**Kick-off: tracked firefighting robot**

Municipal and works fire brigades want to put water on fires in halls, tunnels and yards without sending a crew in. We will build them a radio-controlled, battery-driven tracked robot with a remotely aimed water monitor. Each is built to order, about 30 a year. It is a premium product: reliability and repair with ordinary tools come before price.

**Water**
- 1,500 L/min at 8 bar, from solid jet to fog. Everything that carries water is rated 16 bar.
- Storz B supply hose, on a G 2 1/2 thread.
- Aim at least 80° to each side, from 5° below level to 70° up. The robot must stand firm on level ground with the jet in any direction.
- It works close to flames and must be able to wet itself.

**Driving**
- 6 km/h, 25° ramps, 100 mm kerbs, 50 mm debris under the belly, turns on the spot on asphalt.
- Two hours per charge. Charged in the station from a 48 V charger, batteries left in place.

**Size**
- No more than 950 mm wide for doorways, 1,600 mm long and 1,350 mm high, whatever the nozzle's position, without the hose.
- Under 500 kg, for the brigades' tail lifts.

**Use**
- The water equipment comes off without tools, lifted by four people at no more than 25 kg each, so that the bare carrier can haul other gear.
- Outdoors and wet, IP65, -20 to 60 °C.
- It stops by itself when the radio link is lost. With no power, a crew can still tow it and aim the nozzle.

**Making**
We have laser cutting, folding, welding, turning, milling, a router and powder coating. Suppliers offer castings, forgings, mouldings, extrusions, gear cutting, rubber and plastic parts, printing, plating and circuit boards.

# The design

## What the jet does to a light vehicle

1,500 L/min is 25 kg/s. At 8 bar water leaves at about 40 m/s, so the recoil is 25 × 40 = 1,000 N. The nozzle's axis lies 913 mm above the floor, which gives 913 N·m of tipping moment.

I plan for 400 kg. Sideways the robot tips over the outer tread blocks, 389 mm from the middle: 400 × 9.81 × 0.389 = 1,526 N·m. It stands, with a factor of 1.7, or 1.6 with the jet aimed 10° down. Mass is therefore useful, as long as the total stays under 500 kg.

## Choices that set the layout

| Question | Taken | Alternative | Why it loses |
|---|---|---|---|
| Track motors | lengthwise, with right-angle gearboxes | in line across the hull | a motor with its brake is 229 long; two need 458, and the hull is 452 inside, before any gearbox |
| Batteries | four 12 V, 90 Ah AGM in the hull | lithium iron phosphate | lighter, but it gives away tipping margin |
| Waterway to the nozzle | one loop, nozzle 68 mm beside the pan axis | split round both sides | cancels the recoil's torque, but needs a wider casting and a second sealed tilt joint |
| Water equipment | tray dropped on the deck, four lever plungers | monitor bolted to the deck | bolts need tools |
| Carrier body | folded, welded tub with one lid | tube frame with panels | every panel would be another joint to seal for IP65 |

The tub is 460 wide between two 160 mm belts. The batteries fill its middle and rear, the drives its front. The deck is the lid: it rests on six steel pads, which set the squeeze of a sponge seal, and is held by ten M8 screws.

A square lower front corner would lie 133 mm from the sprocket's axis, against the belts' 134, so the nose would touch a kerb almost together with the belts. I fold it back 32 mm.

## Power at the belts

Nine teeth of 78 mm pitch move 702 mm a turn, so 143 rpm gives 6 km/h. The pitch radius is 112 mm.

| Axis | Needs | Has |
|---|---|---|
| Each track | 25° ramp with 0.1 rolling resistance: 400 × 9.81 × 0.513 × 0.1117 / 2 = 112 N·m; pivot at friction 0.6, about 120 | 2 kW at 4,500 rpm through 31.5:1: 4.24 × 31.5 × 0.95 = 127 N·m, 300 at peak |
| Pan | 1,000 N × 68 mm = 68 N·m, about 74 with friction | 94 N·m rated, 149 peak, 24°/s |
| Tilt | the jet passes through the axis; 10 kg at 150 mm would ask 15 N·m, plus seals | 60 N·m rated, 80 peak, 10°/s |
| Pattern sleeve | seal friction and water drag, to be measured | 400 N over 25 mm |

The drive shaft's weakest section is its 30 mm tail with a 4 mm keyway. Counted as 26 mm round, it sees 87 MPa at 300 N·m; tripled for the keyway's notch that is 261, against a shear yield of about 375 for quenched and tempered 42CrMo4. Two 6207 bearings in a flanged housing carry the sprocket, so the gearbox's output sees torque only.

The spring brakes hold 8 × 31.5 = 252 N·m a side, where the ramp asks 93.

## Belts that stay on

A 20 mm plate frame stands inside each belt on six welded bosses. Eight rollers a side straddle the belt's guide horns and share the weight with sprocket and idler. A polyethylene slide between the horns takes side thrust, backed by steel keels. A jack screw pushes the rear idler back to tension the belt.

## Two swivels under pressure

Both swivels share one design: a hollow spindle with a 50 mm waterway, two 65 × 85 bearings, and two O-rings in a stainless sleeve with a weep hole between them. A leak drains outside before it reaches the gearing.

At 16 bar the water pushes each joint apart with 1.6 × 3,019 mm² = 4.8 kN. Six M5 screws hold the retainer, at about 800 N each: 57 MPa in shear, where even A2-50 yields at about 120. One bearing takes the whole thrust beside its share of the recoil; its static rating has to be checked before release.

A single-start worm and a 40-tooth bronze wheel turn each swivel. The worm only just locks itself, so the pan motor has a brake. Each worm ends in a 17 mm hexagon, by which a spanner aims the nozzle without power.

## How 30 a year are made

| Pieces | Material | Process and what it asks |
|---|---|---|
| Tub, deck, tray | S235, 4 and 3 mm | laser, folded, welded; bend reliefs, edges broken |
| Track frames | S355, 20 mm | laser; holes drilled and reamed in a jig |
| Guards | S355, 3 mm | laser, top edge folded in |
| Hood | stainless 304, 2 mm | laser, folded, pickled |
| Monitor base, body, elbow | A356 | sand cast round cores; draft, and stock on machined faces. No cutter reaches the looped waterway, and a die would not pay |
| Bearing housings; shafts | S355; 42CrMo4 | turned; shaft seats ground, for which a supplier has to be found |
| Worm wheels | phosphor bronze | turned, teeth hobbed by a gear cutter |
| Rollers, nozzle | 6061 | turned, black anodised |
| Slides | HDPE | milled |
| Motor covers | PA12 | powder printed, no tool |

Bought: track belts, gear motors, controllers, batteries, bearings, seals, plungers, lamps, beacon, camera, pattern actuator, pipe fittings and the spray head.

## Cables and stopping

A 125 A fuse, a lockable switch and a contactor feed two controllers. A 400 W converter gives 24 V. One conduit with a plug joins carrier and water module, and a coiled cable with a loose loop follows the pan axis.

The receiver's two stop relays lie in series with the stop button. Button or radio stop cuts all drives and drops the brakes. For towing, twelve turns of a nut on the front plate release both track brakes.

A relay in the charging line would keep the charge socket dead, but the charger would have to pull it in, and many give nothing until they find the batteries' voltage. The socket therefore lies on the batteries, behind a 25 A fuse and the battery switch. Its poles are finger-safe and under a lid, but live while that switch is on.

We supply the plug for the charger's lead. Two bridges in it, one with a 1 A fuse, feed a 48 V fan that blows battery gas out of the hull while the plug is in.

## Building and reaching it again

Weld and coat the hull; fit the drives; hang the track units, built on the bench; then batteries, electronics and deck. The module is built on trestles up to the monitor's base and set on two coned pins; the rest of the monitor is then built up on it.

Blade fuses sit behind a front hatch. The 125 A fuse needs module and deck off; whether the brigades can live with that is still to be asked. Repairs take hexagon keys, spanners and circlip pliers, but pressed-in bearings also need a press or puller.

## Check against the brief

| Target | Verdict |
|---|---|
| 1,500 L/min at 8 bar | missed with 8 bar at the inlet: water runs at 12.7 m/s in the 50 mm bores and about 20 in the nozzle's spider, so the inlet needs more than 8 bar. The baffle needs wider gaps, both to the barrel and to the sleeve round it, to be sized once the loss is measured with the limiting valve fitted |
| Jet to fog; wets itself | to be tested; the spray head's tap is opened by hand before the run. How close to flames the belts and plastic parts can work isn't shown, and has to be worked out |
| Storz B on G 2 1/2 | met: thread 75.18 mm across, lugs 89 mm apart |
| 16 bar | to be tested; the swivels' screws hold by calculation, the swivels' bearings still have to be checked, the spray head's rating is still to be confirmed |
| Aim | met: 90° each side of 80° asked, 10° down of 5°, 80° up of 70° |
| Stands firm | missed above about 12.5 bar, where a sideways jet aimed 10° down would tip it; at 8 bar it stands by calculation on level ground. The feed pipe needs a pressure-limiting valve that keeps the recoil near 1,000 N; its weight and pressure loss have to be worked out |
| 6 km/h, 25° ramp | speed met by calculation; ramp to be tested, as 112 of 127 N·m leaves little for the drag of a filled hose, whose length the buyer must tell us |
| Turns on asphalt | to be tested; 120 of 127 N·m is thin, with the peak in reserve for a time that the motor's maker must state |
| 100 mm kerb | to be tested; estimated under 240 N·m a side, of 300 peak |
| 50 mm debris | met, 62 under the hull |
| Two hours | to be tested; about 1.2 kW takes 2.4 of 4.3 kWh, but cold cuts capacity; what is left at 25 A and -20 °C has to be taken from the battery's data before release |
| 48 V charging in place | met with a plain 48 V charger of up to 18 A, but the battery switch must be on: the charger finds the batteries' voltage at the socket, its current passes a 25 A fuse, and the fan takes 2 W / 48 V = 0.04 A |
| Width, length, height | met: 820 of 950 over the guard bolts, about 1,370 of 1,600 with the nozzle swung, about 1,190 of 1,350 with it raised |
| Under 500 kg | estimated 400, to be weighed |
| Lift-off by four | no tools needed; estimated 66 kg without the limiting valve, 17 each on average but more at the front handles, near the monitor; to be weighed |
| IP65, -20 to 60 °C | to be tested |
| Stop on lost link, towing, hand aim | provided, to be tested |
| Premium price | not costed |

Weak spots still open: the nozzle's offset costs 68 N·m whenever it sprays at 8 bar, and at 16 bar pan would need nearly its whole peak. The worm teeth work at an estimated 350 MPa under recoil, so the pressure that the chosen bronze permits must be worked out before release, and their wear needs a long test.

The model that follows doesn't have the limiting valve or the wider gaps yet. The valve holds up its release, since a robot that tips can crush someone; the gaps must be in before the first delivery.

design.py (build123d, millimetres) builds the pieces and their assembly, and ends with product, the parts list, where each made piece names the folder of its shop programs. Its other words: bodies: what moves as one, the first standing still; joins: how the copies of a body hold; joints: a tree, each at 0 in the pose drawn; stops: copies that meet at the end of a range; couples: gears, screws, belts and cables; rolls: how it runs on the floor; order: each copy with the way it comes from, and how far; show: about six seconds of the product at work; along: threaded on before the wire is fixed; yearly: how many are made in a year; spec: the ratings, loads, sizes and flows of such a product; drives: what moves each axis; tools: tool points with their payload; harnesses: wires and cables with their ends, holds and runs, cut to length; tolerances: datums, sizes and fits that matter, by piece. Part 1 of 6:

FILE: design.py
"""Tracked firefighting robot: a battery carrier on rubber tracks, with a lift-off water module and an electric monitor.

X points to the robot's right, Y forward, Z up.
"""

import math

from build123d import *


CUT = Mode.SUBTRACT
SIDES = (1, -1)  # right, left
RIGHT, LEFT, FRONT, REAR, UP, DOWN = (1, 0, 0), (-1, 0, 0), (0, 1, 0), (0, -1, 0), (0, 0, 1), (0, 0, -1)
PITCH = {3: 0.5, 4: 0.7, 5: 0.8, 6: 1, 8: 1.25, 10: 1.5, 12: 1.75, 16: 2}  # ISO 261, coarse
CLEAR = {3: 3.4, 4: 4.5, 5: 5.5, 6: 6.6, 8: 9, 10: 11, 12: 13.5, 16: 18}  # ISO 273, medium
FLATS = {3: 5.5, 4: 7, 5: 8, 6: 10, 8: 13, 10: 16, 12: 18, 16: 24}  # hexagons of ISO 4017 and 4032
CAP_HEAD = {3: 5.5, 4: 7, 5: 8.5, 6: 10, 8: 13, 10: 16}  # ISO 4762
BUTTON_HEAD = {4: 7.6, 5: 9.5, 6: 10.5, 8: 14}  # ISO 7380
TIGHT = 0.01  # over size, on the seats of bearing rings that turn under their load
EDGE_BREAK = 0.3  # on the cut edges of the panels that a hand meets; small pieces are tumbled
SQUEEZE = 0.85  # what is left of a rubber gasket's thickness
G_HALF, G_HALF_PITCH = 20.96, 1.814  # ISO 228, G 1/2
G_INLET, G_INLET_PITCH = 75.18, 2.309  # ISO 228, G 2 1/2


def grid(a, b, centre=(0, 0)):
    """The four corners of a rectangle of half sizes a and b."""
    return [(centre[0] + i * a, centre[1] + k * b) for i in SIDES for k in SIDES]


def ring(d, count, start=0):
    """Places evenly spaced on a circle."""
    return [(d / 2 * math.cos(a := math.radians(start + k * 360 / count)), d / 2 * math.sin(a)) for k in range(count)]


def mirrored(half):
    """A whole outline from its right half."""
    return [*half, *[(-p[0], *p[1:]) for p in reversed(half)]]


def thread(d, mouths, way, length, pitch=None, male=False):
    """Threads that start at the mouths and run the given way."""
    return [{"male": male, "d": d, "pitch": pitch or PITCH[d], "from": list(p), "to": [a + length * w for a, w in zip(p, way)]} for p in mouths]


# Hull
HULL_Z, HULL_H, HULL_X = 62, 290, 230
HULL_REAR, HULL_FRONT = -548, 576  # inside the end plates
STEEL, STEEL_BEND = 4, 5  # sheet of hull and deck
HULL_IN, RIM_X, RIM_W = HULL_X - STEEL, 200, 26
REAR_FACE = HULL_REAR - STEEL
CORNER_NOTCH = (14, 34)
SOCKET_X, SOCKET_Z = 156, 265
SOCKET_SCREWS, SOCKET_CUTOUT = grid(41.5, 16), (66, 35)  # heavy-duty connector, size 10B
PANEL_Z, PANEL_HOLE, STOP_X, KEY_X, AERIAL_X = 286, 22.3, -48, 0, 48  # IEC 60947-5-1 panel holes
BULKHEAD_Y, BULKHEAD_H, LEDGE = (134, -496), 170, 34
CROSS_ANGLE_Y, LEDGE_GAP = 550, (140, 28)
DRIVE_PAD = (140, 124, 10)
TIE_RAIL_Z, TIE_RAIL_Y, TIE_Y = 288, (-400, 480), [430 - 130 * k for k in range(7)]
NUT_PLATE, DECK_BOSS, RIB_W, RIB_T = (40, 24, 10), (24, 22), 46, 6
VENT_X, VENT_Z, VENT_CUTOUT, VENT_SCREWS, VENT_FOOT, FAN_DEPTH = 135, 329, (108, 28), [(62, 0), (-62, 0)], 5, 24  # under the deck's lips
NOSE_BEVEL, NOSE_STEP = 32, 12  # keeps the nose inside the belts
GASKET, GASKET_X, GASKET_INSET = (9, 6), 215, 10  # squeezed to 4
TOOLING_HOLES = [(s * (RIM_X + 6.5), HULL_FRONT - NOSE_BEVEL + 6) for s in SIDES]  # in the rims, inside the gasket
REST, REST_Y = (8, 80), (-400, 14, 430)
FRONT_FACE, BUSH_HOLE = HULL_FRONT + STEEL, 16.3
HATCH, HATCH_AT, HATCH_RIM, HATCH_GASKET = (200, 70), (-70, 277), 18, (3, 2)  # in front of the fuses; its gasket free and squeezed
HATCH_SCREWS = grid((HATCH[0] + HATCH_RIM) / 2, 24)

# Deck
DECK_Z, DECK_X, DECK_Y, RAIL_H, LIP_H, LIP_X = 360, 303, 600, 80, 47, 290
DECK_SCREW_Y, DECK_SCREW_Z = [-440 + 215 * k for k in range(5)], 328
SKIRT_GAP, DECK_BUSH, DECK_BUSH_PITCH = 2, (16, 8, 10), 1  # on each side of the hull; thread, length and hexagon of the bushes that bridge it
SKIRT_FACE = HULL_X + SKIRT_GAP + STEEL
LASHING_EYE, LASHING_Y, LASHING_Z, LASHING_SLOT = (46, 32), 567, 42, (228, 274)
PLUNGER_Y, PLUNGER_Z, PLUNGER_PIN, PLUNGER_BOSS = (-325, 426), 409, 10, (32, 10)
REAR_STOP_Y, FRONT_STOP_Y, STOP_H = -390, 480, 84  # stops and rails stand 4 clear of the module
LOCATOR, LOCATOR_Y, LOCATOR_SPIGOT, LOCATOR_PLAY = (24, 26), (400, -320), 16, 1.2

# Running gear: X from the middle of a track, heights from the axles
TRACK_X, TRACK_W, AXLE_Y, AXLE_Z = 318, 160, 468, 134
LINK, TEETH, LINKS = 78, 9, 33
BELT_IN, BELT_OUT, HORN_TIP, HORN_X, WINDOW = 98, 118, 76, (14, 32), (24, 46)
FRAME_T, FRAME_TOP, FRAME_FOOT, FRAME_Y = 20, 36, -75, (-352, 326)
FRAME_BOLTS = [(-120, 16), (-120, -36), (96, 16), (96, -36), (240, 16), (304, 16)]
DOWEL_SLEEVE, DOWEL_DEPTH, DOWELS = (13, 16, 26), 8, [FRAME_BOLTS[0], FRAME_BOLTS[2]]
BOSS_D, BOSS_SPIGOT, BOSS_L = 36, 20, TRACK_X - FRAME_T / 2 - HULL_X
ROLLER_D, ROLLER_X, ROLLER_Y = 84, (44, 76), (-330, -234, 194, 290)  # each tread runs 12 or more from its neighbour and from all fixed steel
ROLLER_Z, ROLLER_SEAT, AXLE_SEAT, AXLE_PRESS = ROLLER_D / 2 - BELT_IN, 52, 25, 0.05
ROLLER_SEAL, ROLLER_CAP = (24.9, 40, 7), (47, 7)  # DIN 3760 on a shaft of 25 h11
WHEEL_BEARING = (20, 47, 14)  # 6204
ROLLER_CLIP = ROLLER_SEAT + WHEEL_BEARING[2]
IDLER_W, IDLER_HUB, SHIM, IDLER_HOLES, IDLER_HOLE = 24, 30, 2, ring(130, 6), 40
FORK_X, FORK_H, FORK_GAP, FORK_Y, FORK_BAR = 28, 36, 34.2, (-22, 306), (103, 127)  # Y from the idler
FORK_BOLT_Y, FORK_TRAVEL, FORK_SHIM = (-280, -195), 20, 1
FORK_SLOT, FORK_SLOTS = (2 * FORK_TRAVEL + 13, 13), [(AXLE_Y + y, 0) for y in FORK_BOLT_Y]
JACK_Y, JACK_Z, JACK_NOSE, JACK_LUG, JACK_LUG_Y = -312, 44, (20, 60), (40, 38, 10), -348
SLIDE_W, SLIDE_Y, SLIDE_H, SLIDE_SCREW_Y = 24, (-350, 326), 22, [-294 + 186 * k for k in range(4)]
SLIDE_SLOT, SLIDE_RECESS, SLIDE_FLOOR = (9.6, CLEAR[6]), 15, 8  # slotted, as the plastic grows with heat
KEEL, KEEL_GROOVE, KEEL_Y = (8, 152, 15), (8.6, 164, 15.5), [(a + b) / 2 for a, b in zip(SLIDE_SCREW_Y, SLIDE_SCREW_Y[1:])]  # width, length, depth
KEEL_TAB, KEEL_NOTCH = (20, 10), 20.6
TOP_SLIDE, TOP_SLIDE_Y, TOP_SLIDE_SCREW = (64, 108, 39), 20, 28
SPROCKET_T, SPROCKET_TIP, SPROCKET_BOLTS = 20, 115, ring(86, 6)
GUARD_X, GUARD_T, GUARD_TOP, GUARD_LIP = 82, 3, 48, (-509, 460)
GUARD_OUTLINE = [(GUARD_LIP[0], 38), (-535, 22, 28), (-535, -26, 28), (-490, -72, 34), (-330, -39, 480), (-180, -73, 40), (-15, 24, 170),
                 (150, -72, 20), (305, -36, 420), (493, -73, 30), (493, 26, 30), (GUARD_LIP[1], 38)]
GUARD_BOLTS, GUARD_PINHOLES, GUARD_EYE = [(-170, -45), (130, -45)], [(-172, 12), (172, 12)], 34
SPACER_D, SPACER_BORE, SPACER_L = 20, 13, GUARD_X - GUARD_T - FRAME_T / 2
SCRAPER_Y, SCRAPER_SCREWS = 392, (-63, -21, 21, 63)
ARCH_Y, ARCH_Z, ARCH_X, ARCH_SCREW, GUARD_BAR_T = -20, -38, 70, 50, 6

# Track drives: lengths outward from the hull's side
DRIVE_BEARING, DRIVE_BEARING_AT = (35, 72, 17), (-12, 35)  # 6207
HOUSING_SPIGOT, HOUSING_FLANGE, HOUSING_BARREL, HOUSING_ENDS = 84, (126, 12), 88, (-20, 62)
HOUSING_BOLTS, DRIVE_SEAL = ring(106, 4, 45), (48, 62, 8)
OUTPUT_ENDS, OUTPUT_PLAY = (-118, -20), 2  # the housing's bearings alone locate the shaft; its keyed tail slides in the gearbox's hollow output
SHAFT_ENDS, SHAFT_TAIL, HUB_END, HUB_SPIGOT, HUB_FLANGE = (OUTPUT_ENDS[0] - OUTPUT_PLAY, 105), 30, 106, 60, (110, 12)
HUB_KEY, HUB_KEY_AT = (10, 8, 45, 5), 79  # DIN 6885: width, height, length, depth in the shaft
GEARBOX_KEY, GEARBOX_KEY_AT = (8, 7, 70, 4), -62
GEARBOX_FACE, GEARBOX_W, END_WASHER = -STEEL - DRIVE_PAD[2], 110, (50, 6)
GEARBOX_X, OUTPUT_COLLAR = HULL_X + GEARBOX_FACE - GEARBOX_W / 2, (54, 56)  # the output's collar lies between the gearbox's own bearings
STIRRUP_X, STIRRUP_Y, BRAKE_LEVER = 64, -275, (8, 75)  # a brake's hand release, from the gearbox's middle
YOKE, YOKE_GROOVE, RELEASE_D, RELEASE_BUSH_H = (70, 30, 20), (10, 12), 10, 4
YOKE_Y = AXLE_Y + STIRRUP_Y - BRAKE_LEVER[0] / 2 - 1 - YOKE[1] + YOKE_GROOVE[1]  # its back; the levers have 1 of play while the brakes are on
RELEASE_Y, RELEASE_L, RELEASE_THREADS = YOKE_Y - 14, 442, (56, 17)

# Batteries and electrics
BATTERY, BATTERY_GAP, BATTERY_POLE, MAT_T = (169, 306, 210), 6, (45, 115), 3
BATTERY_X, BATTERY_Y = (BATTERY[0] + BATTERY_GAP) / 2, [BULKHEAD_Y[0] + BATTERY[1] / 2 - k * (BATTERY[1] + BATTERY_GAP) for k in (1, 2)]
PACKER, PACKER_Z, PACKED = (320, 26, 8), 206, 5.4
BATTERY_Z = HULL_Z + STEEL + MAT_T
STRAP_T, STRAP_W, STRAP_SCREW_X, STRAP_X, SIDE_PACKER_T = 2, 40, 188, BATTERY_X + BATTERY[0] / 2 + 3, 4
PLATE_T, PLATE_X, PLATE_Y = 4, 195, (140, 545)
PLATE_Z = HULL_Z + BULKHEAD_H + PLATE_T
PLATE_SCREW_X, LEDGE_SCREW = 180, 23
PLATE_SCREWS = [(s * PLATE_SCREW_X, y) for s in SIDES for y in (BULKHEAD_Y[0] + LEDGE_SCREW, CROSS_ANGLE_Y - LEDGE_SCREW)]
GROMMET_AT, GROMMET_HOLE, POLE_H = [(s * 135, 488) for s in SIDES], 44, 50
CONTROLLER_AT, CONTROLLER_FEET = [(s * 125, 365) for s in SIDES], grid(47, 68)
FUSE_AT, FUSE_FEET = (158, 202), [(0, 44), (0, -44)]
FUSE_BOX_AT, FUSE_BOX_FEET = (-116, 529), [(50, 0), (-50, 0)]
ISOLATOR_X, ISOLATOR_Z, ISOLATOR = 130, 258, (70, 46, 36)
PLATE_TIE, LUG_L = (61, 400), 37  # a tubular lug 50-6, from its hole to the barrel's end
CONTACTOR_AT, CONTACTOR_FEET = (0, 210), [(0, 44), (0, -44)]
MINUS_AT, MINUS_FEET = (-120, 195), [(66, 0), (-66, 0)]
CONVERTER_AT, CONVERTER_FEET = (0, 340), [(45, 0), (-45, 0)]
BOARD_T, STANDOFF_H, STANDOFF_STUD, STANDOFF_TAP = 1.6, 8, 4, 6
VEHICLE_BOARD, VEHICLE_BOARD_AT, VEHICLE_BOARD_HOLES, SUPPLY_PLUG_Y = (110, 80), (0, 480), grid(50, 35), -30
UNIT_SCREWS = [(at[0] + x, at[1] + y) for at, feet in [*[(at, CONTROLLER_FEET) for at in CONTROLLER_AT], (FUSE_AT, FUSE_FEET), (CONTACTOR_AT, CONTACTOR_FEET),
                                                       (MINUS_AT, MINUS_FEET), (CONVERTER_AT, CONVERTER_FEET), (FUSE_BOX_AT, FUSE_BOX_FEET)] for x, y in feet]
VEHICLE_STANDOFFS = [(VEHICLE_BOARD_AT[0] + x, VEHICLE_BOARD_AT[1] + y) for x, y in VEHICLE_BOARD_HOLES]
UNIT_FOOT = 6
CONTROLLER_POLES = {"B+": (-25, -52), "B-": (25, -52), "U": (-26, 52), "V": (0, 52), "W": (26, 52)}
CONTROLLER_PLUGS = {"bus": (-20, -8), "motor": (20, 12), "key": (20, -16)}
FUSE_POLES = {"in": (0, -26), "out": (0, 26)}
ISOLATOR_POLES = {"in": (22, -36), "out": (-22, -36), "aux": (-22, -14)}
FUSE_BOX_POLES = {"in": (33, 0), "aux": (11, 0), "key": (-11, 0), "charge": (-33, 0)}
CONTACTOR_POLES = {"in": (0, 22), "right": (16, -20), "left": (-16, -20)}
MINUS_POLES = {"charge": (-48, 0), "left": (-24, 0), "aux": (0, 0), "right": (24, 0), "battery": (48, 0)}

# Water module
PAD_T, PAD_X, TRAY_T, TRAY_X, TRAY_Y, TRAY_TOP = 6, 252, 3, 295, (-382, 476), 498
FLOOR_Z = DECK_Z + PAD_T + TRAY_T
TRAY_SEAM = 0.4  # the gap at its corners, welded shut
TRAY_LEAD = (14, 24)  # the chamfer round its foot, which leads it in between rails and stops
HANDLE_Y, HANDLE_Z, HANDLE_ROD, HANDLE, HANDLE_BEND, HANDLE_LEAN, HANDLE_SCREW = (-200, 301), 488, 12, (176, 54), 20, 43, 40
HANDLE_RISE, HANDLE_FOOT, HANDLE_PLATE_T = 18, 24, 6
HOOD_T, HOOD_X, HOOD_Y, HOOD_TOP, HOOD_BEVEL, HOOD_HEM = 2, 279, (-206, 473), 644, (61, 66), 470
HOOD_FOOT_SCREWS, HOOD_FRONT_SCREWS = [(x, HOOD_Y[0] - 17) for x in (-200, -80, 60, 200)], [(s * 110, 484) for s in SIDES]
HOOD_OPENING, COLLAR_D, COLLAR_SCREWS = 190, 232, ring(212, 4, 45)  # lets the monitor's flange out
UPRIGHT_Y, UPRIGHT_X, UPRIGHT_TOP, UPRIGHT_SCREWS = -260, (89, 150, 238), 663, [(170, -284), (220, -284)]
CONDUIT_D, CONDUIT_X, CONDUIT_Z = 27, 124, 521
CONDUIT_WAY = [(CONDUIT_X, -295, CONDUIT_Z, 250), (143, -405, 526, 200), (176, -688, 378, 90), (SOCKET_X, -730, SOCKET_Z, 46)]
BRACKET_X, BRACKET_Y, BRACKET_T, BRACKET_SCREWS = 65, (-345, -88), 5, [(s * 50, y) for s in SIDES for y in (-186, -104)]
REAR_LAMP_Y, FRONT_LAMP, LAMP, LAMP_RISE, SHELF_Z, SHELF_T = -303, (192, 540), (104, 46), 84, 464, 5
LAMP_PIVOT, LAMP_DIP = 19, (7, 0, 0)
BEACON_Y, BEACON_SCREWS = -135, ring(56, 3, 90)
DISTRIBUTOR, DISTRIBUTOR_AT, DISTRIBUTOR_SCREW, PORT_Y, PORT_H = (32, 150, 20), (110, 30), 67, (-39, -13, 13, 39), 3
COIL_D, COIL_TURNS, COIL_PITCH, COIL_Z, COIL_CORD = 54, 10.375, 13.5, 32, 9
COIL_CLIP, CLIP_WALL, CLIP_EAR = Pos(-110, 190, HOOD_TOP) * Rot(0, 0, -80), 2, 16  # holds the coil's free end on the hood
CLIP_SCREW = tuple((COIL_CLIP * Pos(0, -CLIP_EAR)).position)[:2]
COIL_SOCKET, COIL_SOCKET_H, LAMP_GLAND, FRONT_GLAND = (51, -25), 7, (-60, 545), (156, 440)
PIPE_D, PIPE_WALL, PIPE_Z, KINK_Y, INLET_SLOPE = 76.1, 2.9, 496, -495, 13  # DN65
PIPE_BEND, NECK_H, FLANGE, FLANGE_BOLTS, FLANGE_GASKET = 63, 45, (185, 18), ring(145, 4), 2  # EN 10253 and EN 1092-1 DN65 PN16
PEDESTAL_T, PEDESTAL_Y, PEDESTAL_X = 5, (-46, 104), (108, 250)  # Y from the pan axis
PEDESTAL_TOP = PIPE_Z + PIPE_BEND + NECK_H - FLANGE[1]
CLAMP_T, CLAMP_SCREWS = 6, [(s * 56, -14) for s in SIDES]
NIPPLE_D, NIPPLE_COLLAR, NIPPLE_L, NIPPLE_BORE = 80, 14, 36, 65
HOSE_D, HOSE_BORE, HOSE_AT = 60, 52, 360
HOSE_WAY = [(58, -1170, 175, 450), (245, -1410, HOSE_D / 2 + 1, 400), (335, -1525, HOSE_D / 2 + 1)]
STORZ_D, STORZ_LUGS, STORZ_AT = 132, 89, (55, 212)  # Storz B, DIN 14303
RISER_Y, RISER_D, RISER_WALL, RISER_Z, RISER_THREAD = -400, 21.3, 4.8, (544, 1072), 14
RISER_SOCKET, RISER_SLEEVE = 14, (26.9, 2.6, 38)  # three-quarter-inch pipe: diameter, wall, length

# Monitor: both swivels are alike; their lengths run from the retainer's screws inward
PAN_Y, PAN_Z, TILT_Z, TILT_X, TILT_POSE = 336, 657, 913, -36, 20
RISE = TILT_Z - PAN_Z
BASE_FOOT = PEDESTAL_TOP + FLANGE[1] + SQUEEZE * FLANGE_GASKET - PAN_Z
SWIVEL_D, SWIVEL_L, WATERWAY = 96, 81, 50
SWIVEL_BEARING, SWIVEL_BEARING_AT = (65, 85, 10), (7, 51)  # 61813
SWIVEL_SEAT_END = SWIVEL_BEARING_AT[1] + SWIVEL_BEARING[2]
RING_T, RING_GROOVE, RELIEF, SEAL_BORE = 2.5, 62, (79, 68), (62, 93)
SEAL_SLEEVE, SLEEVE_PRESS, SEAL_AT, WEEP_D = (66, 83.5), 0.06, (71.5, 79.5), 3
WEEP_AT, WEEP_RELIEF = sum(SEAL_AT) / 2, 0.8
NOSE_GAP, NOSE_TIP = 0.25, 60  # the recoil moves the nose 0.08 at 8 bar and 0.13 at 16; run-out and seats add 0.07
MOUTH, SPINDLE_D, RETAINER_FLANGE, RETAINER_SINK = -7, 70, 2, 11.8
RETAINER_WAYS = [(math.cos(math.radians(a)), math.sin(math.radians(a)), 0) for a in (20, 90, 150, 210, 270, 340)]  # uneven, so that it fits one way only
PAN_RANGE, TILT_RANGE, OVERRUN = (-90, 90), (-10, 80), 3  # the stops lie so far outside the ranges
STOP_ARC, STOP_BORE, STOP_RISE, STOP_PIN, STOP_PIN_R = 110, 80, 6, (8, 20), 44
STOP_FACE = MOUTH - RETAINER_FLANGE - 1
NECK_D, NECK_TOP = 106, STOP_FACE - STOP_RISE
STOP_PINS = [ring(2 * STOP_PIN_R, 1, s * (180 - STOP_ARC / 2 - PAN_RANGE[1] - OVERRUN - math.degrees(math.asin(STOP_PIN[0] / 2 / STOP_PIN_R))))[0] for s in SIDES]
NOSE_END, NOSE_GROOVE, CROSS_PIN_AT, SENSOR_AT = 92, (57, 4), 87.5, 154
SENSOR_SEAT, SENSOR_ROD, SENSOR_ROD_FOOT, CROSS_PIN = 36, 8, CROSS_PIN_AT - 7, 5
CAP_RELIEF, CAP_RELIEF_AT = 52, SENSOR_AT + 2  # clears the cast skin under the tilt encoder's cap, which must seat on its washer alone
SENSOR_SEAL, SENSOR_ROD_TOP, MAGNET, MAGNET_POCKET = (16.7, 24, 1.5), SENSOR_AT + 5, (5, 3), (5.1, 4.5)
LOOP_D, LOOP_BORE, LOOP_BEND = 74, 56, 42
MODULE, WHEEL_TEETH, WHEEL_FACE, WHEEL_HUB, WORM_D, WORM_L, BACKLASH = 2, 40, 14, 74, 24, 30, 0.2
PRESSURE_ANGLE, THROAT_R = 20, WORM_D / 2 + 1.25 * MODULE
ROOT_SLOT = (2.05, 0.9)  # width and height of a tooth gap below its working flanks
WHEEL_AT, WHEEL_BORE, WHEEL_KEY = 34, SWIVEL_BEARING[0] + 0.05, (4, 4, 28, 2.5)
CENTRES, LEAD = (MODULE * WHEEL_TEETH + WORM_D) / 2, math.pi * MODULE
WORM_BOSS, WORM_PAD, WORM_ENDS, WORM_EYE = 43, 48, (-50, 40), 22
WORM_BEARING, WORM_BEARING_AT, MOTOR_BEARING, MOTOR_BEARING_AT = (12, 32, 10), 24, (15, 32, 9), -46  # 7201 for the recoil's thrust, 6002
MOTOR_D, MOTOR_FLANGE, MOTOR_SCREWS, COVER_SCREWS, TANG = 42, (66, 6), grid(18, 18), grid(27.5, 27.5), (5, 7)
GEARHEAD_L, PAN_MOTOR, TILT_MOTOR = 54, (40, 125), (40, 100)  # the motor's diameter, and the length in all
PAN_BRAKE, PAN_COVER_L = (22, 17), 141
COVER_WALL, COVER_EAR, DRAFT, BLEND, PAD_BLEND = 2.5, 4, 2, 3, 1.8
CREST_D, CREST_TOP, CREST_AT = 40, 34, (0, -74)
HOUSING_RIB = (14, 3.5, 8, 77)  # up the side of the pan housing: diameter, height, from, to
BOX, BOX_AT, BOX_WALL, BOX_FLOOR, BOX_SCREW_X, LID_H = (104, 96, 68), (-78, -44, 120), 5, 8.5, 23, 30  # width, height, depth
LID_SCREWS, LID_FOOT, LID_WALL, LID_POCKET, BOX_CORNER, BOX_GASKET = grid(46, 42), 6, 4, (66, 80, 9), 5, 1
BOX_GLANDS = [(-1, 22), (1, 22), (1, 0), (1, -22), (-1, -22)]  # side and height; four small ones, then the supply's
BOX_GLAND_D = [12, 12, 12, 12, 16]
GLAND_DEPTH, LEAD_HOLE, LEAD_HOLES = 56, 12, {1: (8, 54), -1: (-24, 22)}  # the motors' leads enter at top and bottom
DUCT_D, DUCT_SEAL, DUCT_GAP = 19, 3, 2
MOTOR_SCREW_AT = WORM_ENDS[0] - MOTOR_FLANGE[1]
COVER_AT = MOTOR_SCREW_AT - SQUEEZE * BOX_GASKET
PAN_DUCT = (BOX_AT[1] - LEAD_HOLES[-1][1] + CENTRES, BOX_AT[0] + LEAD_HOLES[-1][0] - COVER_AT)
TILT_DUCT = (TILT_X - WHEEL_AT - BOX_AT[0] - LEAD_HOLES[1][0], BOX_AT[1] - LEAD_HOLES[1][1] - COVER_AT)
MONITOR_BOARD, MONITOR_BOARD_HOLES = (76, 76), grid(33, 33)
LIGHT_PIPE, LIGHT_PIPE_AT = (4, 78), (-8, 35)

# Outlet: Y along the jet from the tilt axis
NOZZLE_X, OUTLET_D, OUTLET_BEND, OUTLET_FACE, OUTLET_FLANGE = 68, 64, 38, 80, (84, 12)
NOZZLE_SCREWS, COLLAR_END, BARREL_D, BARREL_END, BARREL_GROOVE = ring(73, 4, 45), 130, 62, 242, (57, 214, 218)
SPIDER, SPIDER_RECESS, BAFFLE_D, BAFFLE_L, BAFFLE_END, STEM_D = (58, 6), (58.2, 2.2), 54, 20, 254, 16
SLEEVE_D, SLEEVE_ENDS, SLEEVE_TRAVEL, FOG_TEETH, FOG_GAP = 86, (158, 268), (-18, 7), 18, (6, 5)
DRIVE_PIN, DRIVE_PIN_L, DRIVE_PIN_AT, DRIVE_PIN_FLOOR = 8, 13, 190, 35
BUMPER_D, BUMPER_SEAT, BUMPER_BARB, BUMPER_ENDS = 108, 82, 83.2, (238, 262)
ACTUATOR_FLAT, ACTUATOR_SCREWS = 40, (94, 118)
ARM_Z, ARM_T, CLAMP_EAR, ARM_SCREWS = 50, 10, 4, [(16, 4), (40, 6)]
CAMERA_D, CAMERA_X, CAMERA_Y, CAMERA_Z, CAMERA_CLAMPS = 68, -200, (58, 172), 28, [(-150, 96), (-150, 136)]
BAIL_T, BAIL_W, BAIL_BEND, BAIL_FEET, BAIL_TOP = 4, 24, 8, [(66, 20, 38), (136, 204, 24)], [(121, 176), (157, 148)]

# Tapped holes of the made pieces, each in its piece's coordinates
REAR_PLATE_TAPS = (thread(4, [(s * SOCKET_X + x, -STEEL, SOCKET_Z - HULL_Z + z) for s in SIDES for x, z in SOCKET_SCREWS], FRONT, STEEL)
                   + thread(4, [(x - VENT_X, -STEEL, VENT_Z - HULL_Z) for x, _ in VENT_SCREWS], FRONT, STEEL))
FRONT_PLATE_TAPS = (thread(4, [(x + VENT_X, STEEL, VENT_Z - HULL_Z) for x, _ in VENT_SCREWS], REAR, STEEL)
                    + thread(4, [(HATCH_AT[0] + x, STEEL, HATCH_AT[1] - HULL_Z + z) for x, z in HATCH_SCREWS], REAR, STEEL))
SKIRT_TAPS = thread(DECK_BUSH[0], [(STEEL / 2, y, DECK_SCREW_Z - DECK_Z) for y in DECK_SCREW_Y], LEFT, STEEL, DECK_BUSH_PITCH)
YOKE_TAPS = thread(RELEASE_D, [(0, YOKE[1] - YOKE_GROOVE[1], 0)], REAR, YOKE[1] - YOKE_GROOVE[1])
LEDGE_TAPS = thread(4, [(s * PLATE_SCREW_X, LEDGE_SCREW, 0) for s in SIDES], DOWN, STEEL)
NUT_PLATE_TAPS = thread(8, [(0, 0, NUT_PLATE[2])], DOWN, NUT_PLATE[2])
DECK_BOSS_TAPS = thread(8, [(0, 0, DECK_BOSS[1])], DOWN, 14)
BOSS_TAPS = thread(12, [(0, 0, BOSS_L - DOWEL_DEPTH)], DOWN, 25)
FRAME_SIDE_TAPS = thread(12, [(FRAME_T / 2, *p) for p in GUARD_BOLTS], LEFT, FRAME_T)
FRAME_EDGE_TAPS = (thread(6, [(0, y, FRAME_FOOT) for y in SLIDE_SCREW_Y], UP, 12) + thread(6, [(0, TOP_SLIDE_Y + s * TOP_SLIDE_SCREW, FRAME_TOP) for s in SIDES], DOWN, 12))
JACK_TAPS = thread(12, [(0, JACK_Y, JACK_Z)], FRONT, JACK_NOSE[0])
GUARD_BAR_TAPS = thread(6, [(0, s * ARCH_SCREW, 0) for s in SIDES], LEFT, GUARD_BAR_T)
SCRAPER_TAPS = thread(4, [(0, y, 0) for y in SCRAPER_SCREWS], LEFT, STEEL)
SHAFT_TAPS = thread(12, [(0, 0, SHAFT_ENDS[1])], DOWN, 24) + thread(12, [(0, 0, SHAFT_ENDS[0])], UP, 24)
HUB_TAPS = thread(8, [(x, y, BOSS_L) for x, y in SPROCKET_BOLTS], DOWN, HUB_FLANGE[1])
PLATE_TAPS = thread(4, [(x, y, 0) for x, y in UNIT_SCREWS], DOWN, PLATE_T) + thread(3, [(x, y, 0) for x, y in VEHICLE_STANDOFFS], DOWN, PLATE_T)
HANDLE_TAPS = thread(5, [(HANDLE_ROD / 2, s * HANDLE_SCREW, 0) for s in SIDES], LEFT, HANDLE_PLATE_T)
CLAMP_TAPS = thread(6, [(x, 0, z) for x, z in CLAMP_SCREWS], FRONT, CLAMP_T)
BODY_TAPS = (thread(4, [(WORM_ENDS[0], -CENTRES + a, WHEEL_AT + b) for a, b in MOTOR_SCREWS], RIGHT, 8)
             + thread(4, [(TILT_X - WHEEL_AT + a, WORM_ENDS[0], RISE - CENTRES + b) for a, b in MOTOR_SCREWS], FRONT, 8)
             + thread(5, [(BOX_AT[0] + s * BOX_SCREW_X, *BOX_AT[1:]) for s in SIDES], FRONT, 9))
SENSOR_TAPS = thread(16, [(0, 0, SENSOR_AT)], DOWN, 12, 1.5) + thread(16, [(TILT_X - SENSOR_AT, 0, RISE)], RIGHT, 12, 1.5)
GREASE_TAPS = thread(6, [(0, -CENTRES - WORM_BOSS / 2, WHEEL_AT)], FRONT, 7) + thread(6, [(TILT_X - WHEEL_AT + WORM_PAD / 2 + 1.3, -20, RISE - CENTRES)], LEFT, 11)
RETAINER_TAPS = [t for way in RETAINER_WAYS for t in thread(5, [tuple(Vector(way) * SWIVEL_BEARING[1] / 2)], tuple(-Vector(way)), 7.5)]
GAUGE_WAY = (math.sin(math.radians(30)), -math.cos(math.radians(30)), 0)  # the plugged gauge port on the back of the elbow
GAUGE_TAPS = thread(10, [tuple(Vector(NOZZLE_X - OUTLET_BEND, OUTLET_BEND) + Vector(GAUGE_WAY) * (OUTLET_BEND + OUTLET_D / 2))], tuple(-Vector(GAUGE_WAY)), 8, 1)
OUTLET_TOP_TAPS = thread(6, [(x, y, ARM_Z) for x, y in ARM_SCREWS], DOWN, 14) + thread(4, [BAIL_FEET[0]], DOWN, 7.5)
OUTLET_FLANGE_TAPS = thread(5, [(NOZZLE_X + x, OUTLET_FACE, z) for x, z in NOZZLE_SCREWS], REAR, OUTLET_FLANGE[1])
NOZZLE_TAPS = thread(5, [(ACTUATOR_FLAT, 0, z) for z in ACTUATOR_SCREWS], LEFT, 8.5)
ARM_TAPS = thread(5, [(x, y, 0) for x, y in CAMERA_CLAMPS], UP, ARM_T)
BOX_LID_TAPS = thread(4, [(x, y, BOX[2]) for x, y in LID_SCREWS], DOWN, 11)
BOX_FLOOR_TAPS = thread(3, [(x, y, BOX_FLOOR) for x, y in MONITOR_BOARD_HOLES], DOWN, STANDOFF_STUD + 1)
BOX_GLAND_TAPS = [t for (s, y), d in zip(BOX_GLANDS, BOX_GLAND_D) for t in thread(d, [(s * BOX[0] / 2, y, GLAND_DEPTH)], (-s, 0, 0), BOX_WALL, 1.5)]


# Features. Each adds to, or cuts from, the part that is being built.

def across(axis, at):
    """The sketch plane square to an axis: its coordinates are (y, z), (x, z) or (x, y)."""
    return {"x": Plane.YZ.offset(at), "y": Plane.XZ.offset(-at), "z": Plane.XY.offset(at)}[axis]


def outline(corners, plane):
    """A sketch through corners (a, b), or (a, b, radius) where they are rounded."""
    with BuildSketch(plane) as sketch:
        with BuildLine():
            Polyline(*[p[:2] for p in corners], close=True)
        make_face()
        for a, b, radius in (p for p in corners if len(p) == 3 and p[2]):
            fillet(sketch.vertices().sort_by_distance((a, b, 0))[0], radius)
    return sketch.sketch


def rectangle(a0, a1, b0, b1, radius=0):
    return [(a0, b0, radius), (a1, b0, radius), (a1, b1, radius), (a0, b1, radius)]


def centred(width, height, radius=0, at=(0, 0)):
    return rectangle(at[0] - width / 2, at[0] + width / 2, at[1] - height / 2, at[1] + height / 2, radius)


def hexagon(flats):
    return ring(flats / math.cos(math.pi / 6), 6)


def folded(face, thickness, radius):
    """The section of a bent sheet: one of its faces runs through the given corners, and the metal lies to the left."""
    ways = [(Vector(b) - Vector(a)).normalized() for a, b in zip(face, face[1:])]
    near, far = [], []
    for corner, a, b in zip(face, [ways[0], *ways], [*ways, ways[-1]]):
        shifted = Vector(corner) + Vector(-a.Y - b.Y, a.X + b.X) * (thickness / (1 + a.dot(b)))
        turn = a.cross(b).Z
        bend = abs(turn) > 1e-6
        near.append((*corner, bend * (radius + thickness * (turn > 0))))
        far.append((shifted.X, shifted.Y, bend * (radius + thickness * (turn < 0))))
    return near + far[::-1]


def prism(axis, start, end, corners, mode=Mode.ADD):
    """An outline extruded along an axis."""
    extrude(outline(corners, across(axis, start)), amount=end - start, dir=[float(axis == k) for k in "xyz"], mode=mode)


def rods(axis, start, end, d, spots=((0, 0),), mode=Mode.ADD):
    """Cylinders along an axis."""
    with BuildSketch(across(axis, start)) as sketch:
        with Locations(*spots):
            Circle(d / 2)
    extrude(sketch.sketch, amount=end - start, dir=[float(axis == k) for k in "xyz"], mode=mode)


def holes(axis, start, end, d, spots=((0, 0),)):
    rods(axis, start, end, d, spots, CUT)


def slots(axis, start, end, length, width, spots, turn=0, mode=CUT):
    with BuildSketch(across(axis, start)) as sketch:
        with Locations(*spots):
            SlotOverall(length, width, rotation=turn)
    extrude(sketch.sketch, amount=end - start, dir=[float(axis == k) for k in "xyz"], mode=mode)


def turned(profile, plane=Plane.XY, mode=Mode.ADD, arc=360):
    """A profile of corners (diameter, z) revolved about a plane's normal; a part of a turn lies evenly about its X."""
    plane = plane if arc == 360 else Plane(plane.location * Rot(0, 0, -arc / 2))
    section = Plane(plane.origin, x_dir=plane.x_dir, z_dir=-plane.y_dir)
    revolve(outline([(p[0] / 2, *p[1:]) for p in profile], section), Axis(plane.origin, plane.z_dir), arc, mode=mode)


def tap(threads, blind=False):
    """Tapped holes; a blind one is drilled three pitches deeper and ends in the drill's point."""
    for t in threads:
        way = Vector(t["to"]) - Vector(t["from"])
        core, drilled = round(t["d"] - t["pitch"], 1), way.length + 3 * t["pitch"]
        floor = [(core, way.length), (core, drilled), (0, drilled + 0.3 * core)] if blind else [(0, way.length)]
        turned([(0, 0), (t["d"], 0), (t["d"], way.length), *floor], Plane(t["from"], z_dir=way), CUT)


def quarter_bend(d, start, heading, toward, radius, mode=Mode.ADD):
    """A round section swept through a quarter of a circle."""
    with BuildSketch(Plane(start, x_dir=-Vector(toward), z_dir=heading)) as sketch:
        Circle(d / 2)
    revolve(sketch.sketch, Axis(Vector(start) + Vector(toward) * radius, Vector(heading).cross(Vector(toward))), 90, mode=mode)


def bent_round(corners, d, bore=0):
    """A rod or hose through corners (x, y, z, bend radius)."""
    with BuildLine() as line:
        FilletPolyline(*[p[:3] for p in corners], radius=[p[3] for p in corners[1:-1]])
    with BuildSketch(Plane(corners[0][:3], z_dir=Vector(corners[1][:3]) - Vector(corners[0][:3]))) as sketch:
        Circle(d / 2)
        if bore:
            Circle(bore / 2, mode=CUT)
    sweep(sketch.sketch, line.wire())


def key_seat(key, shaft, at):
    """A closed keyway on the +X side of a shaft along Z."""
    slots("x", shaft / 2 - key[3], shaft / 2 + 1, key[2], key[0], [(0, at)], 90)


def keyway_top(key, shaft):
    return shaft / 2 - key[3] + key[1] + 0.3


def place(origin, way=UP, x_dir=None):
    """A copy's place: its Z points the given way."""
    return Plane(origin, x_dir=x_dir or (FRONT if way[0] else RIGHT), z_dir=way).location


def spot(frame, *point):
    """A point of a frame, in the robot's coordinates."""
    return [round(v, 2) for v in (frame * Pos(*point)).position]


def heading(frame, way=UP):
    """A direction of a frame, in the robot's coordinates."""
    return [round(v, 6) for v in (frame * Pos(*way)).position - frame.position]


# Frames of the sub-assemblies
HULL, DECK, TRAY = Pos(0, 0, HULL_Z), Pos(0, 0, DECK_Z), Pos(0, 0, FLOOR_Z)
TRACKS = [Pos(s * TRACK_X, 0, AXLE_Z) for s in SIDES]
DRIVES = [place((s * HULL_X, AXLE_Y, AXLE_Z), (s, 0, 0)) for s in SIDES]
MOTORS = [Pos(s * GEARBOX_X, AXLE_Y, AXLE_Z) for s in SIDES]
IDLERS = [place((s * TRACK_X, -AXLE_Y, AXLE_Z), (s, 0, 0)) for s in SIDES]
ROLLERS = [place((s * TRACK_X, y, AXLE_Z + ROLLER_Z), (end, 0, 0)) for s in SIDES for end in SIDES for y in ROLLER_Y]
BATTERIES = [Pos(s * BATTERY_X, y, BATTERY_Z) * Rot(0, 0, 90 - 90 * s) for s in SIDES for y in BATTERY_Y]
SOCKETS = [place((s * SOCKET_X, REAR_FACE, SOCKET_Z), REAR) for s in SIDES]
VENTS = [place((VENT_X, HULL_FRONT + STEEL, VENT_Z), FRONT), place((-VENT_X, REAR_FACE, VENT_Z), REAR)]
STOP_BUTTON, KEY_SWITCH, AERIAL = (place((x, REAR_FACE, PANEL_Z), REAR) for x in (STOP_X, KEY_X, AERIAL_X))
HATCH_FACE, RELEASE = place((HATCH_AT[0], FRONT_FACE, HATCH_AT[1]), FRONT), place((0, 0, AXLE_Z), FRONT)
LAMPS = [Pos(0, REAR_LAMP_Y, HOOD_TOP + BRACKET_T) * Rot(0, 0, 180), *[Pos(s * FRONT_LAMP[0], FRONT_LAMP[1], SHELF_Z) for s in SIDES]]
LAMP_HEADS = [lamp * Pos(0, 0, LAMP_PIVOT) * Rot(-dip, 0, 0) for lamp, dip in zip(LAMPS, LAMP_DIP)]
INLET = Pos(0, KINK_Y, PIPE_Z) * Rot(90 + INLET_SLOPE, 0, 0)
PAN = Pos(0, PAN_Y, PAN_Z)
TILT = Pos(0, PAN_Y, TILT_Z) * Rot(TILT_POSE, 0, 0)
TILT_SPINDLE = Plane((TILT_X, 0, 0), x_dir=UP, z_dir=LEFT)
HOUSINGS = [Plane.XY, Plane((TILT_X, 0, RISE), x_dir=UP, z_dir=LEFT)]  # in the monitor body
WORM_BORES = [Plane((0, -CENTRES, WHEEL_AT), x_dir=FRONT, z_dir=RIGHT), Plane((TILT_X - WHEEL_AT, 0, RISE - CENTRES), x_dir=LEFT, z_dir=FRONT)]
RETAINERS = [housing.location * Rot(0, 0, turn) for housing, turn in zip(HOUSINGS, (0, 90 - sum(TILT_RANGE) / 2))]  # in the monitor body, X amid the range
RETAINER_SCREWS = [at * place(Vector(way) * SWIVEL_D / 2, way, UP) for at in RETAINERS for way in RETAINER_WAYS]
WEEPS = [housing.location * place(Vector(way).normalized() * SWIVEL_D / 2 + Vector(0, 0, WEEP_AT), way, UP) for housing, way in zip(HOUSINGS, (FRONT, (-1, 1, 0)))]
SPINDLES = [PAN, TILT * TILT_SPINDLE.location]
SEATS = [PAN * p.location for p in HOUSINGS]
WORMS = [PAN * p.location for p in WORM_BORES]
WORM_SHAFTS = [w * Rot(0, 0, a) for w, a in zip(WORMS, (0, 90 - WHEEL_TEETH * TILT_POSE))]  # turned into mesh
CONTROL_BOX = PAN * place(BOX_AT, REAR)
NOZZLE = TILT * place((NOZZLE_X, 0, 0), FRONT)
ACTUATOR = TILT * Pos(NOZZLE_X, 0, 0)
CAMERA = TILT * place((CAMERA_X, CAMERA_Y[0], CAMERA_Z), FRONT)
GLANDS = [*[CONTROL_BOX * place((s * BOX[0] / 2, y, GLAND_DEPTH), (s, 0, 0)) for s, y in BOX_GLANDS],
          place((LAMP_GLAND[0], HOOD_Y[0], LAMP_GLAND[1]), REAR), *[place((s * FRONT_GLAND[0], TRAY_Y[1], FRONT_GLAND[1]), FRONT) for s in SIDES]]


# Hull

def make_hull_tub():
    with BuildPart() as tub:
        prism("y", HULL_REAR, HULL_FRONT, folded([(-RIM_X, HULL_H), (-HULL_X, HULL_H), (-HULL_X, 0), (HULL_X, 0), (HULL_X, HULL_H), (RIM_X, HULL_H)], STEEL, STEEL_BEND))
        holes("x", -HULL_X, HULL_X, HOUSING_SPIGOT + 0.4, [(AXLE_Y, AXLE_Z - HULL_Z)])
        holes("x", -HULL_X, HULL_X, CLEAR[10], [(AXLE_Y + y, AXLE_Z - HULL_Z + z) for y, z in HOUSING_BOLTS])
        holes("x", -HULL_X, HULL_X, CLEAR[8], [(y, DECK_SCREW_Z - HULL_Z) for y in DECK_SCREW_Y])
        holes("x", -HULL_X, HULL_X, BOSS_SPIGOT + 0.3, [(y, AXLE_Z - HULL_Z + z) for y, z in FRAME_BOLTS])
        holes("z", HULL_H - STEEL, HULL_H, CLEAR[4], TOOLING_HOLES)
        prism("x", -HULL_X, HULL_X, [(HULL_FRONT - NOSE_BEVEL, 0), (HULL_FRONT + STEEL, 0), (HULL_FRONT, HULL_H / 2), (HULL_FRONT, NOSE_STEP + NOSE_BEVEL, STEEL_BEND),
                                     (HULL_FRONT - NOSE_BEVEL, NOSE_STEP)], CUT)
    return tub.part


def make_rear_plate():
    notch_x, notch_z = HULL_X - CORNER_NOTCH[0], CORNER_NOTCH[1]
    with BuildPart() as plate:
        prism("y", -STEEL, 0, mirrored([(notch_x, 0, 2), (notch_x, notch_z, 2), (HULL_X, notch_z, 2), (HULL_X, HULL_H, STEEL + STEEL_BEND)]))
        for s in SIDES:
            prism("y", -STEEL, 0, centred(*SOCKET_CUTOUT, 3, (s * SOCKET_X, SOCKET_Z - HULL_Z)), CUT)
        holes("y", -STEEL, 0, PANEL_HOLE, [(x, PANEL_Z - HULL_Z) for x in (STOP_X, KEY_X)])
        holes("y", -STEEL, 0, 12.3, [(AERIAL_X, PANEL_Z - HULL_Z)])
        prism("y", -STEEL, 0, centred(*VENT_CUTOUT, 4, (-VENT_X, VENT_Z - HULL_Z)), CUT)
        tap(REAR_PLATE_TAPS)
    return plate.part


def make_rear_sill():
    """Closes the rear plate's notched corners from inside"""
    with BuildPart() as sill:
        prism("y", 0, STEEL, mirrored([(HULL_IN, STEEL, STEEL_BEND), (HULL_IN, CORNER_NOTCH[1] + 16)]))
    return sill.part


def make_front_plate():
    """Its foot is folded back, so that only the tracks meet a kerb"""
    with BuildPart() as plate:
        prism("x", -HULL_X, HULL_X, folded([(0, HULL_H), (0, NOSE_STEP + NOSE_BEVEL), (-NOSE_BEVEL, NOSE_STEP)], STEEL, STEEL_BEND))
        fillet(plate.edges().filter_by(Axis.Y).group_by(Axis.Z)[-1], STEEL + STEEL_BEND)
        prism("y", 0, STEEL, centred(*VENT_CUTOUT, 4, (VENT_X, VENT_Z - HULL_Z)), CUT)
        prism("y", 0, STEEL, centred(*HATCH, 10, (HATCH_AT[0], HATCH_AT[1] - HULL_Z)), CUT)
        holes("y", 0, STEEL, PANEL_HOLE, [(ISOLATOR_X, ISOLATOR_Z - HULL_Z)])
        holes("y", 0, STEEL, BUSH_HOLE, [(0, AXLE_Z - HULL_Z)])
        tap(FRONT_PLATE_TAPS)
    return plate.part


def hatch_blank(thickness):
    prism("z", 0, thickness, centred(HATCH[0] + 2 * HATCH_RIM, HATCH[1] + 2 * HATCH_RIM, 10))
    holes("z", 0, thickness, CLEAR[4], HATCH_SCREWS)


def make_hatch_cover():
    """Behind it lie the fuse box and the vehicle board's fuses"""
    with BuildPart() as cover:
        hatch_blank(STEEL)
    return cover.part


def make_hatch_gasket():
    with BuildPart() as gasket:
        hatch_blank(HATCH_GASKET[0])
        prism("z", 0, HATCH_GASKET[0], centred(*HATCH, 10), CUT)
    return gasket.part


def make_front_sill():
    """Closes the step between the floor and the front plate's foot"""
    with BuildPart() as sill:
        prism("y", -STEEL, 0, mirrored([(HULL_IN, STEEL, STEEL_BEND), (HULL_IN, 2 * NOSE_STEP)]))
    return sill.part


def make_deck_rest():
    with BuildPart() as rest:  # bears the deck and sets the gasket's squeeze
        prism("z", 0, STEEL, centred(*REST, 2))
    return rest.part


def make_bulkhead():
    """Ends the battery bay; its ledge is at z = 0"""
    foot = STEEL - BULKHEAD_H
    with BuildPart() as bulkhead:
        prism("x", -HULL_IN, HULL_IN, folded([(LEDGE, 0), (0, 0), (0, foot)], STEEL, STEEL_BEND))
        for s in SIDES:
            prism("y", 0, STEEL, [(s * HULL_IN, foot), (s * HULL_IN, foot + 12), (s * (HULL_IN - 12), foot)], CUT)  # clears the tub's bend, and drains
            prism("y", 0, STEEL, centred(130, 80, 20, (s * 100, foot / 2)), CUT)
        prism("y", 0, LEDGE, centred(*LEDGE_GAP, 5), CUT)  # lets the gear motors down
        holes("z", -STEEL, 0, CLEAR[6], [(FUSE_AT[0], FUSE_AT[1] + FUSE_FEET[1][1] - BULKHEAD_Y[0])])  # for the tip of the main fuse's screw
        tap(LEDGE_TAPS)
    return bulkhead.part


def make_cross_angle():
    """Ties the sides together at the drives and carries the electronics plate"""
    with BuildPart() as angle:
        prism("x", -HULL_IN, HULL_IN, folded([(LEDGE, 0), (0, 0), (0, -60)], STEEL, STEEL_BEND))
        prism("y", 0, LEDGE, centred(*LEDGE_GAP, 5), CUT)  # lets the gear motors down
        holes("z", -STEEL, 0, CLEAR[6], [(FUSE_BOX_FEET[0][0] - FUSE_BOX_AT[0], CROSS_ANGLE_Y - FUSE_BOX_AT[1])])  # for the tip of the fuse box's screw
        tap(LEDGE_TAPS)
    return angle.part


def make_rim_strip():
    with BuildPart() as strip:  # the gasket's seat at each end
        prism("z", -STEEL, 0, centred(2 * RIM_X, RIM_W))
    return strip.part


def make_tie_rail():
    with BuildPart() as rail:  # the looms are tied to it
        prism("z", -STEEL, 0, rectangle(-RIM_W / 2, RIM_W / 2, *TIE_RAIL_Y, 3))
        slots("z", -STEEL, 0, 18, 5, [(s * 6, y) for s in SIDES for y in TIE_Y], 90)
    return rail.part


def make_drive_pad():
    with BuildPart() as pad:
        prism("z", 0, DRIVE_PAD[2], centred(*DRIVE_PAD[:2], 20))
        holes("z", 0, DRIVE_PAD[2], HOUSING_SPIGOT + 1)
        holes("z", 0, DRIVE_PAD[2], CLEAR[10], HOUSING_BOLTS)
    return pad.part


def make_hull_rib():
    """Backs the hull's side at the rear frame bosses"""
    top = TIE_RAIL_Z - STEEL - HULL_Z
    with BuildPart() as rib:
        prism("y", -RIB_T / 2, RIB_T / 2, [(HULL_IN - RIB_W, STEEL), (HULL_IN - 12, STEEL), (HULL_IN, STEEL + 12), (HULL_IN, top), (HULL_IN - RIM_W, top), (HULL_IN - RIB_W, top / 2)])
    return rib.part

def make_nut_plate():
    with BuildPart() as plate:  # takes a battery strap's screw
        prism("z", 0, NUT_PLATE[2], centred(*NUT_PLATE[:2], 3))
        tap(NUT_PLATE_TAPS)
    return plate.part


def make_deck_boss():
    """Blind and welded all round, so that a deck screw lets no water in"""
    d, length = DECK_BOSS
    with BuildPart() as boss:
        turned([(0, 0), (d, 0), (d, length - 1), (d - 2, length), (0, length)])
        tap(DECK_BOSS_TAPS, blind=True)
    return boss.part


def make_frame_boss():
    """Its spigot sits in a hole of the tub; face, dowel seat and thread are cut after welding"""
    with BuildPart() as boss:
        turned([(0, -STEEL), (BOSS_SPIGOT - 2, -STEEL), (BOSS_SPIGOT, 1 - STEEL), (BOSS_SPIGOT, 0), (BOSS_D, 0), (BOSS_D, BOSS_L), (0, BOSS_L)])
        holes("z", BOSS_L - DOWEL_DEPTH, BOSS_L, DOWEL_SLEEVE[1])
        tap(BOSS_TAPS, blind=True)
    return boss.part


# Deck

def make_deck():
    """The hull's lid: rails folded up along the sides, lips folded down at the ends."""
    flat = DECK_Y - STEEL - STEEL_BEND
    with BuildPart() as deck:
        prism("y", -DECK_Y, DECK_Y, folded([(-DECK_X, RAIL_H), (-DECK_X, -STEEL), (DECK_X, -STEEL), (DECK_X, RAIL_H)], STEEL, STEEL_BEND))
        prism("x", -DECK_X, DECK_X, mirrored([(DECK_Y, -STEEL), (DECK_Y, RAIL_H, 22)]), Mode.INTERSECT)
        for s in SIDES:
            prism("z", -STEEL, 0, rectangle(-LIP_X - STEEL, LIP_X + STEEL, s * (flat - 3), s * DECK_Y), CUT)  # reliefs beside the lips
        prism("x", -LIP_X, LIP_X, folded([(DECK_Y, -LIP_H), (DECK_Y, 0), (-DECK_Y, 0), (-DECK_Y, -LIP_H)], STEEL, STEEL_BEND))
        fillet(deck.edges().filter_by(Axis.Y).group_by(Axis.Z)[0], 14)
        for side, end in grid(1, 1):
            prism("z", -14, 0, rectangle(*(side * x for x in LASHING_SLOT), end * (flat - 12), end * (DECK_Y + 10), 5), CUT)
        slots("x", -DECK_X, DECK_X, *LASHING_EYE, [(s * LASHING_Y, LASHING_Z) for s in SIDES], 90)
        holes("x", -DECK_X, DECK_X, CLEAR[16], [(y, PLUNGER_Z - DECK_Z) for y in PLUNGER_Y])
        holes("z", -STEEL, 0, LOCATOR_SPIGOT + 0.3, [(0, y) for y in LOCATOR_Y])
    return deck.part


def make_deck_skirt():
    with BuildPart() as skirt:
        prism("x", -STEEL / 2, STEEL / 2, mirrored([(DECK_Y - STEEL - 1, -LIP_H, 3), (DECK_Y - STEEL - 1, -18), (DECK_Y - 24, -STEEL)]))
        tap(SKIRT_TAPS)
    return skirt.part


def deck_bush_profile():
    d, length, bore = DECK_BUSH
    return [(bore, 0), (d - 1.4, 0), (d, 0.7), (d, length - 0.7), (d - 1.4, length), (bore, length)]


def make_deck_bush():
    """Screwed through the skirt until it touches the hull, so that the deck screw clamps solid over any gap from 0 to 3.5"""
    with BuildPart() as bush:
        turned(deck_bush_profile())
        prism("z", 0, DECK_BUSH[1], hexagon(DECK_BUSH[2]), CUT)
    return bush.part


def make_locating_pin():
    """Two of them place the module by holes in its flat floor, and take recoil and hose drag; the cone draws it in from 7 off"""
    (d, h), spigot = LOCATOR, LOCATOR_SPIGOT
    with BuildPart() as pin:
        turned([(0, -STEEL), (spigot - 2, -STEEL), (spigot, 1 - STEEL), (spigot, 0), (d, 0), (d, h - 14), (d - 14, h), (0, h)])
    return pin.part


def make_rear_stop():
    """Its ears guide the module down onto the locating pins."""
    inside = DECK_X - STEEL
    with BuildPart() as stop:
        prism("y", 0, STEEL, [*mirrored([(70, STOP_H, 30), (240, STOP_H, 2), (240, 158, 5), (282, 158, 6), (inside, RAIL_H), (inside, 6), (inside - 6, 0)]), (0, 26, 60)])
    return stop.part


def make_front_stop():
    """Its flared top leads the module down onto the locating pins"""
    half = DECK_X - STEEL - 6
    with BuildPart() as stop:
        prism("x", -half, half, folded([(16, 62), (0, 36), (0, 0)], STEEL, STEEL_BEND))
    return stop.part


def make_plunger_boss():
    d, length = PLUNGER_BOSS
    with BuildPart() as boss:
        turned([(16, 0), (d, 0), (d, length - 1), (d - 2, length), (16, length)])  # tapped M16 x 1.5
    return boss.part


# Running gear

def make_track_frame():
    """A plate in the middle of the belt; the nose on its rear corner takes the jack screw, and the notches in its foot the keels"""
    half, nose, top, (rear, front) = FRAME_T / 2, JACK_Y + JACK_NOSE[0], JACK_NOSE[1], FRAME_Y
    with BuildPart() as frame:
        prism("x", -half, half, [(rear, FRAME_FOOT, 16), (front, FRAME_FOOT, 10), (front, FRAME_TOP, 10), (nose, FRAME_TOP, 1.5), (nose, top, 6), (JACK_Y, top, 4), (JACK_Y, -26, 6), (rear, -26, 16)])
        for y in (middle + s * (KEEL[1] - KEEL_TAB[0]) / 2 for middle in KEEL_Y for s in SIDES):
            prism("x", -half, half, centred(KEEL_NOTCH, 2 * KEEL_TAB[1], 0, (y, FRAME_FOOT)), CUT)
        slots("x", -half, half, 150, 46, [(-12, -18)])
        holes("x", -half, half, CLEAR[12], FRAME_BOLTS + [(y, 0) for y in FORK_BOLT_Y])
        holes("x", -half, half, AXLE_SEAT, [(y, ROLLER_Z) for y in ROLLER_Y])
        holes("x", -half, half, DOWEL_SLEEVE[1], DOWELS)
        tap(FRAME_SIDE_TAPS + JACK_TAPS)
        tap(FRAME_EDGE_TAPS, blind=True)
    return frame.part


def make_keel():
    """Stands in the lower slide and takes the belt's side thrust; its two tabs are welded from both sides, inside the frame's thickness"""
    (thick, length, depth), (tab, high) = KEEL, KEEL_TAB
    with BuildPart() as keel:
        prism("x", -thick / 2, thick / 2, mirrored([(length / 2, -depth, 4), (length / 2, high), (length / 2 - tab, high), (length / 2 - tab, -2, 1.5)]))
    return keel.part


def clipped_end(d, groove):
    """A 20 mm journal's end, with the groove of DIN 471."""
    return [(d, groove), (19, groove), (19, groove + 1.3), (d, groove + 1.3), (d, groove + 3.5), (d - 1, groove + 4), (0, groove + 4)]


def make_roller_axle():
    """Pressed into the track frame's reamed hole up to its collar; a seal runs behind each journal"""
    half, land, lead = FRAME_T / 2, ROLLER_SEAL[0], HORN_X[0] - 1
    journal = [(land, ROLLER_SEAT - 0.5), (land - 0.6, ROLLER_SEAT), (WHEEL_BEARING[0], ROLLER_SEAT), *clipped_end(WHEEL_BEARING[0], ROLLER_CLIP)]
    with BuildPart() as axle:
        turned([*[(d, -z) for d, z in reversed(journal)], (land, -half - 2), (AXLE_SEAT + AXLE_PRESS, -half), (AXLE_SEAT + AXLE_PRESS, half), (29, half), (29, lead), (land, lead), *journal])
    return axle.part


def make_roller():
    (a, b), seat = ROLLER_X, WHEEL_BEARING[1] - 0.025
    with BuildPart() as roller:  # groove to DIN 472
        turned([(ROLLER_SEAL[1], a), (ROLLER_D - 4, a), (ROLLER_D, a + 2), (ROLLER_D, b - 2), (ROLLER_D - 4, b), (seat + 2, b), (seat, b - 1), (seat, ROLLER_CLIP + 1.85),
                (49.5, ROLLER_CLIP + 1.85), (49.5, ROLLER_CLIP), (seat, ROLLER_CLIP), (seat, ROLLER_SEAT), (ROLLER_SEAL[1], ROLLER_SEAT)])
    return roller.part


def lower_slide_section():
    a, b = SLIDE_Y
    return [(a, 0), (a, -8), (a + 35, -SLIDE_H), (b - 35, -SLIDE_H), (b, -8), (b, 0)]


def make_lower_slide():
    """The horns press its walls against the frame's keels, with 740 N and 7 MPa in a pivot; the screws only keep it from dropping."""
    screws = [(0, y) for y in SLIDE_SCREW_Y]
    with BuildPart() as slide:
        prism("x", -SLIDE_W / 2, SLIDE_W / 2, lower_slide_section())
        slots("z", -KEEL_GROOVE[2], 0, KEEL_GROOVE[1], KEEL_GROOVE[0], [(0, y) for y in KEEL_Y], 90)
        slots("z", -SLIDE_H, 0, *SLIDE_SLOT, screws, 90)
        holes("z", -SLIDE_H, -SLIDE_FLOOR, SLIDE_RECESS, screws)
    return slide.part


def upper_slide_section():
    _, length, h = TOP_SLIDE
    return mirrored([(length / 2, 0), (length / 2, h - 10), (length / 2 - 12, h)])


def make_upper_slide():
    (w, _, h), screws = TOP_SLIDE, [(0, s * TOP_SLIDE_SCREW) for s in SIDES]
    with BuildPart() as slide:
        prism("x", -w / 2, w / 2, upper_slide_section())
        holes("z", 0, h, CLEAR[6], screws)
        holes("z", SLIDE_FLOOR, h, SLIDE_RECESS, screws)
    return slide.part
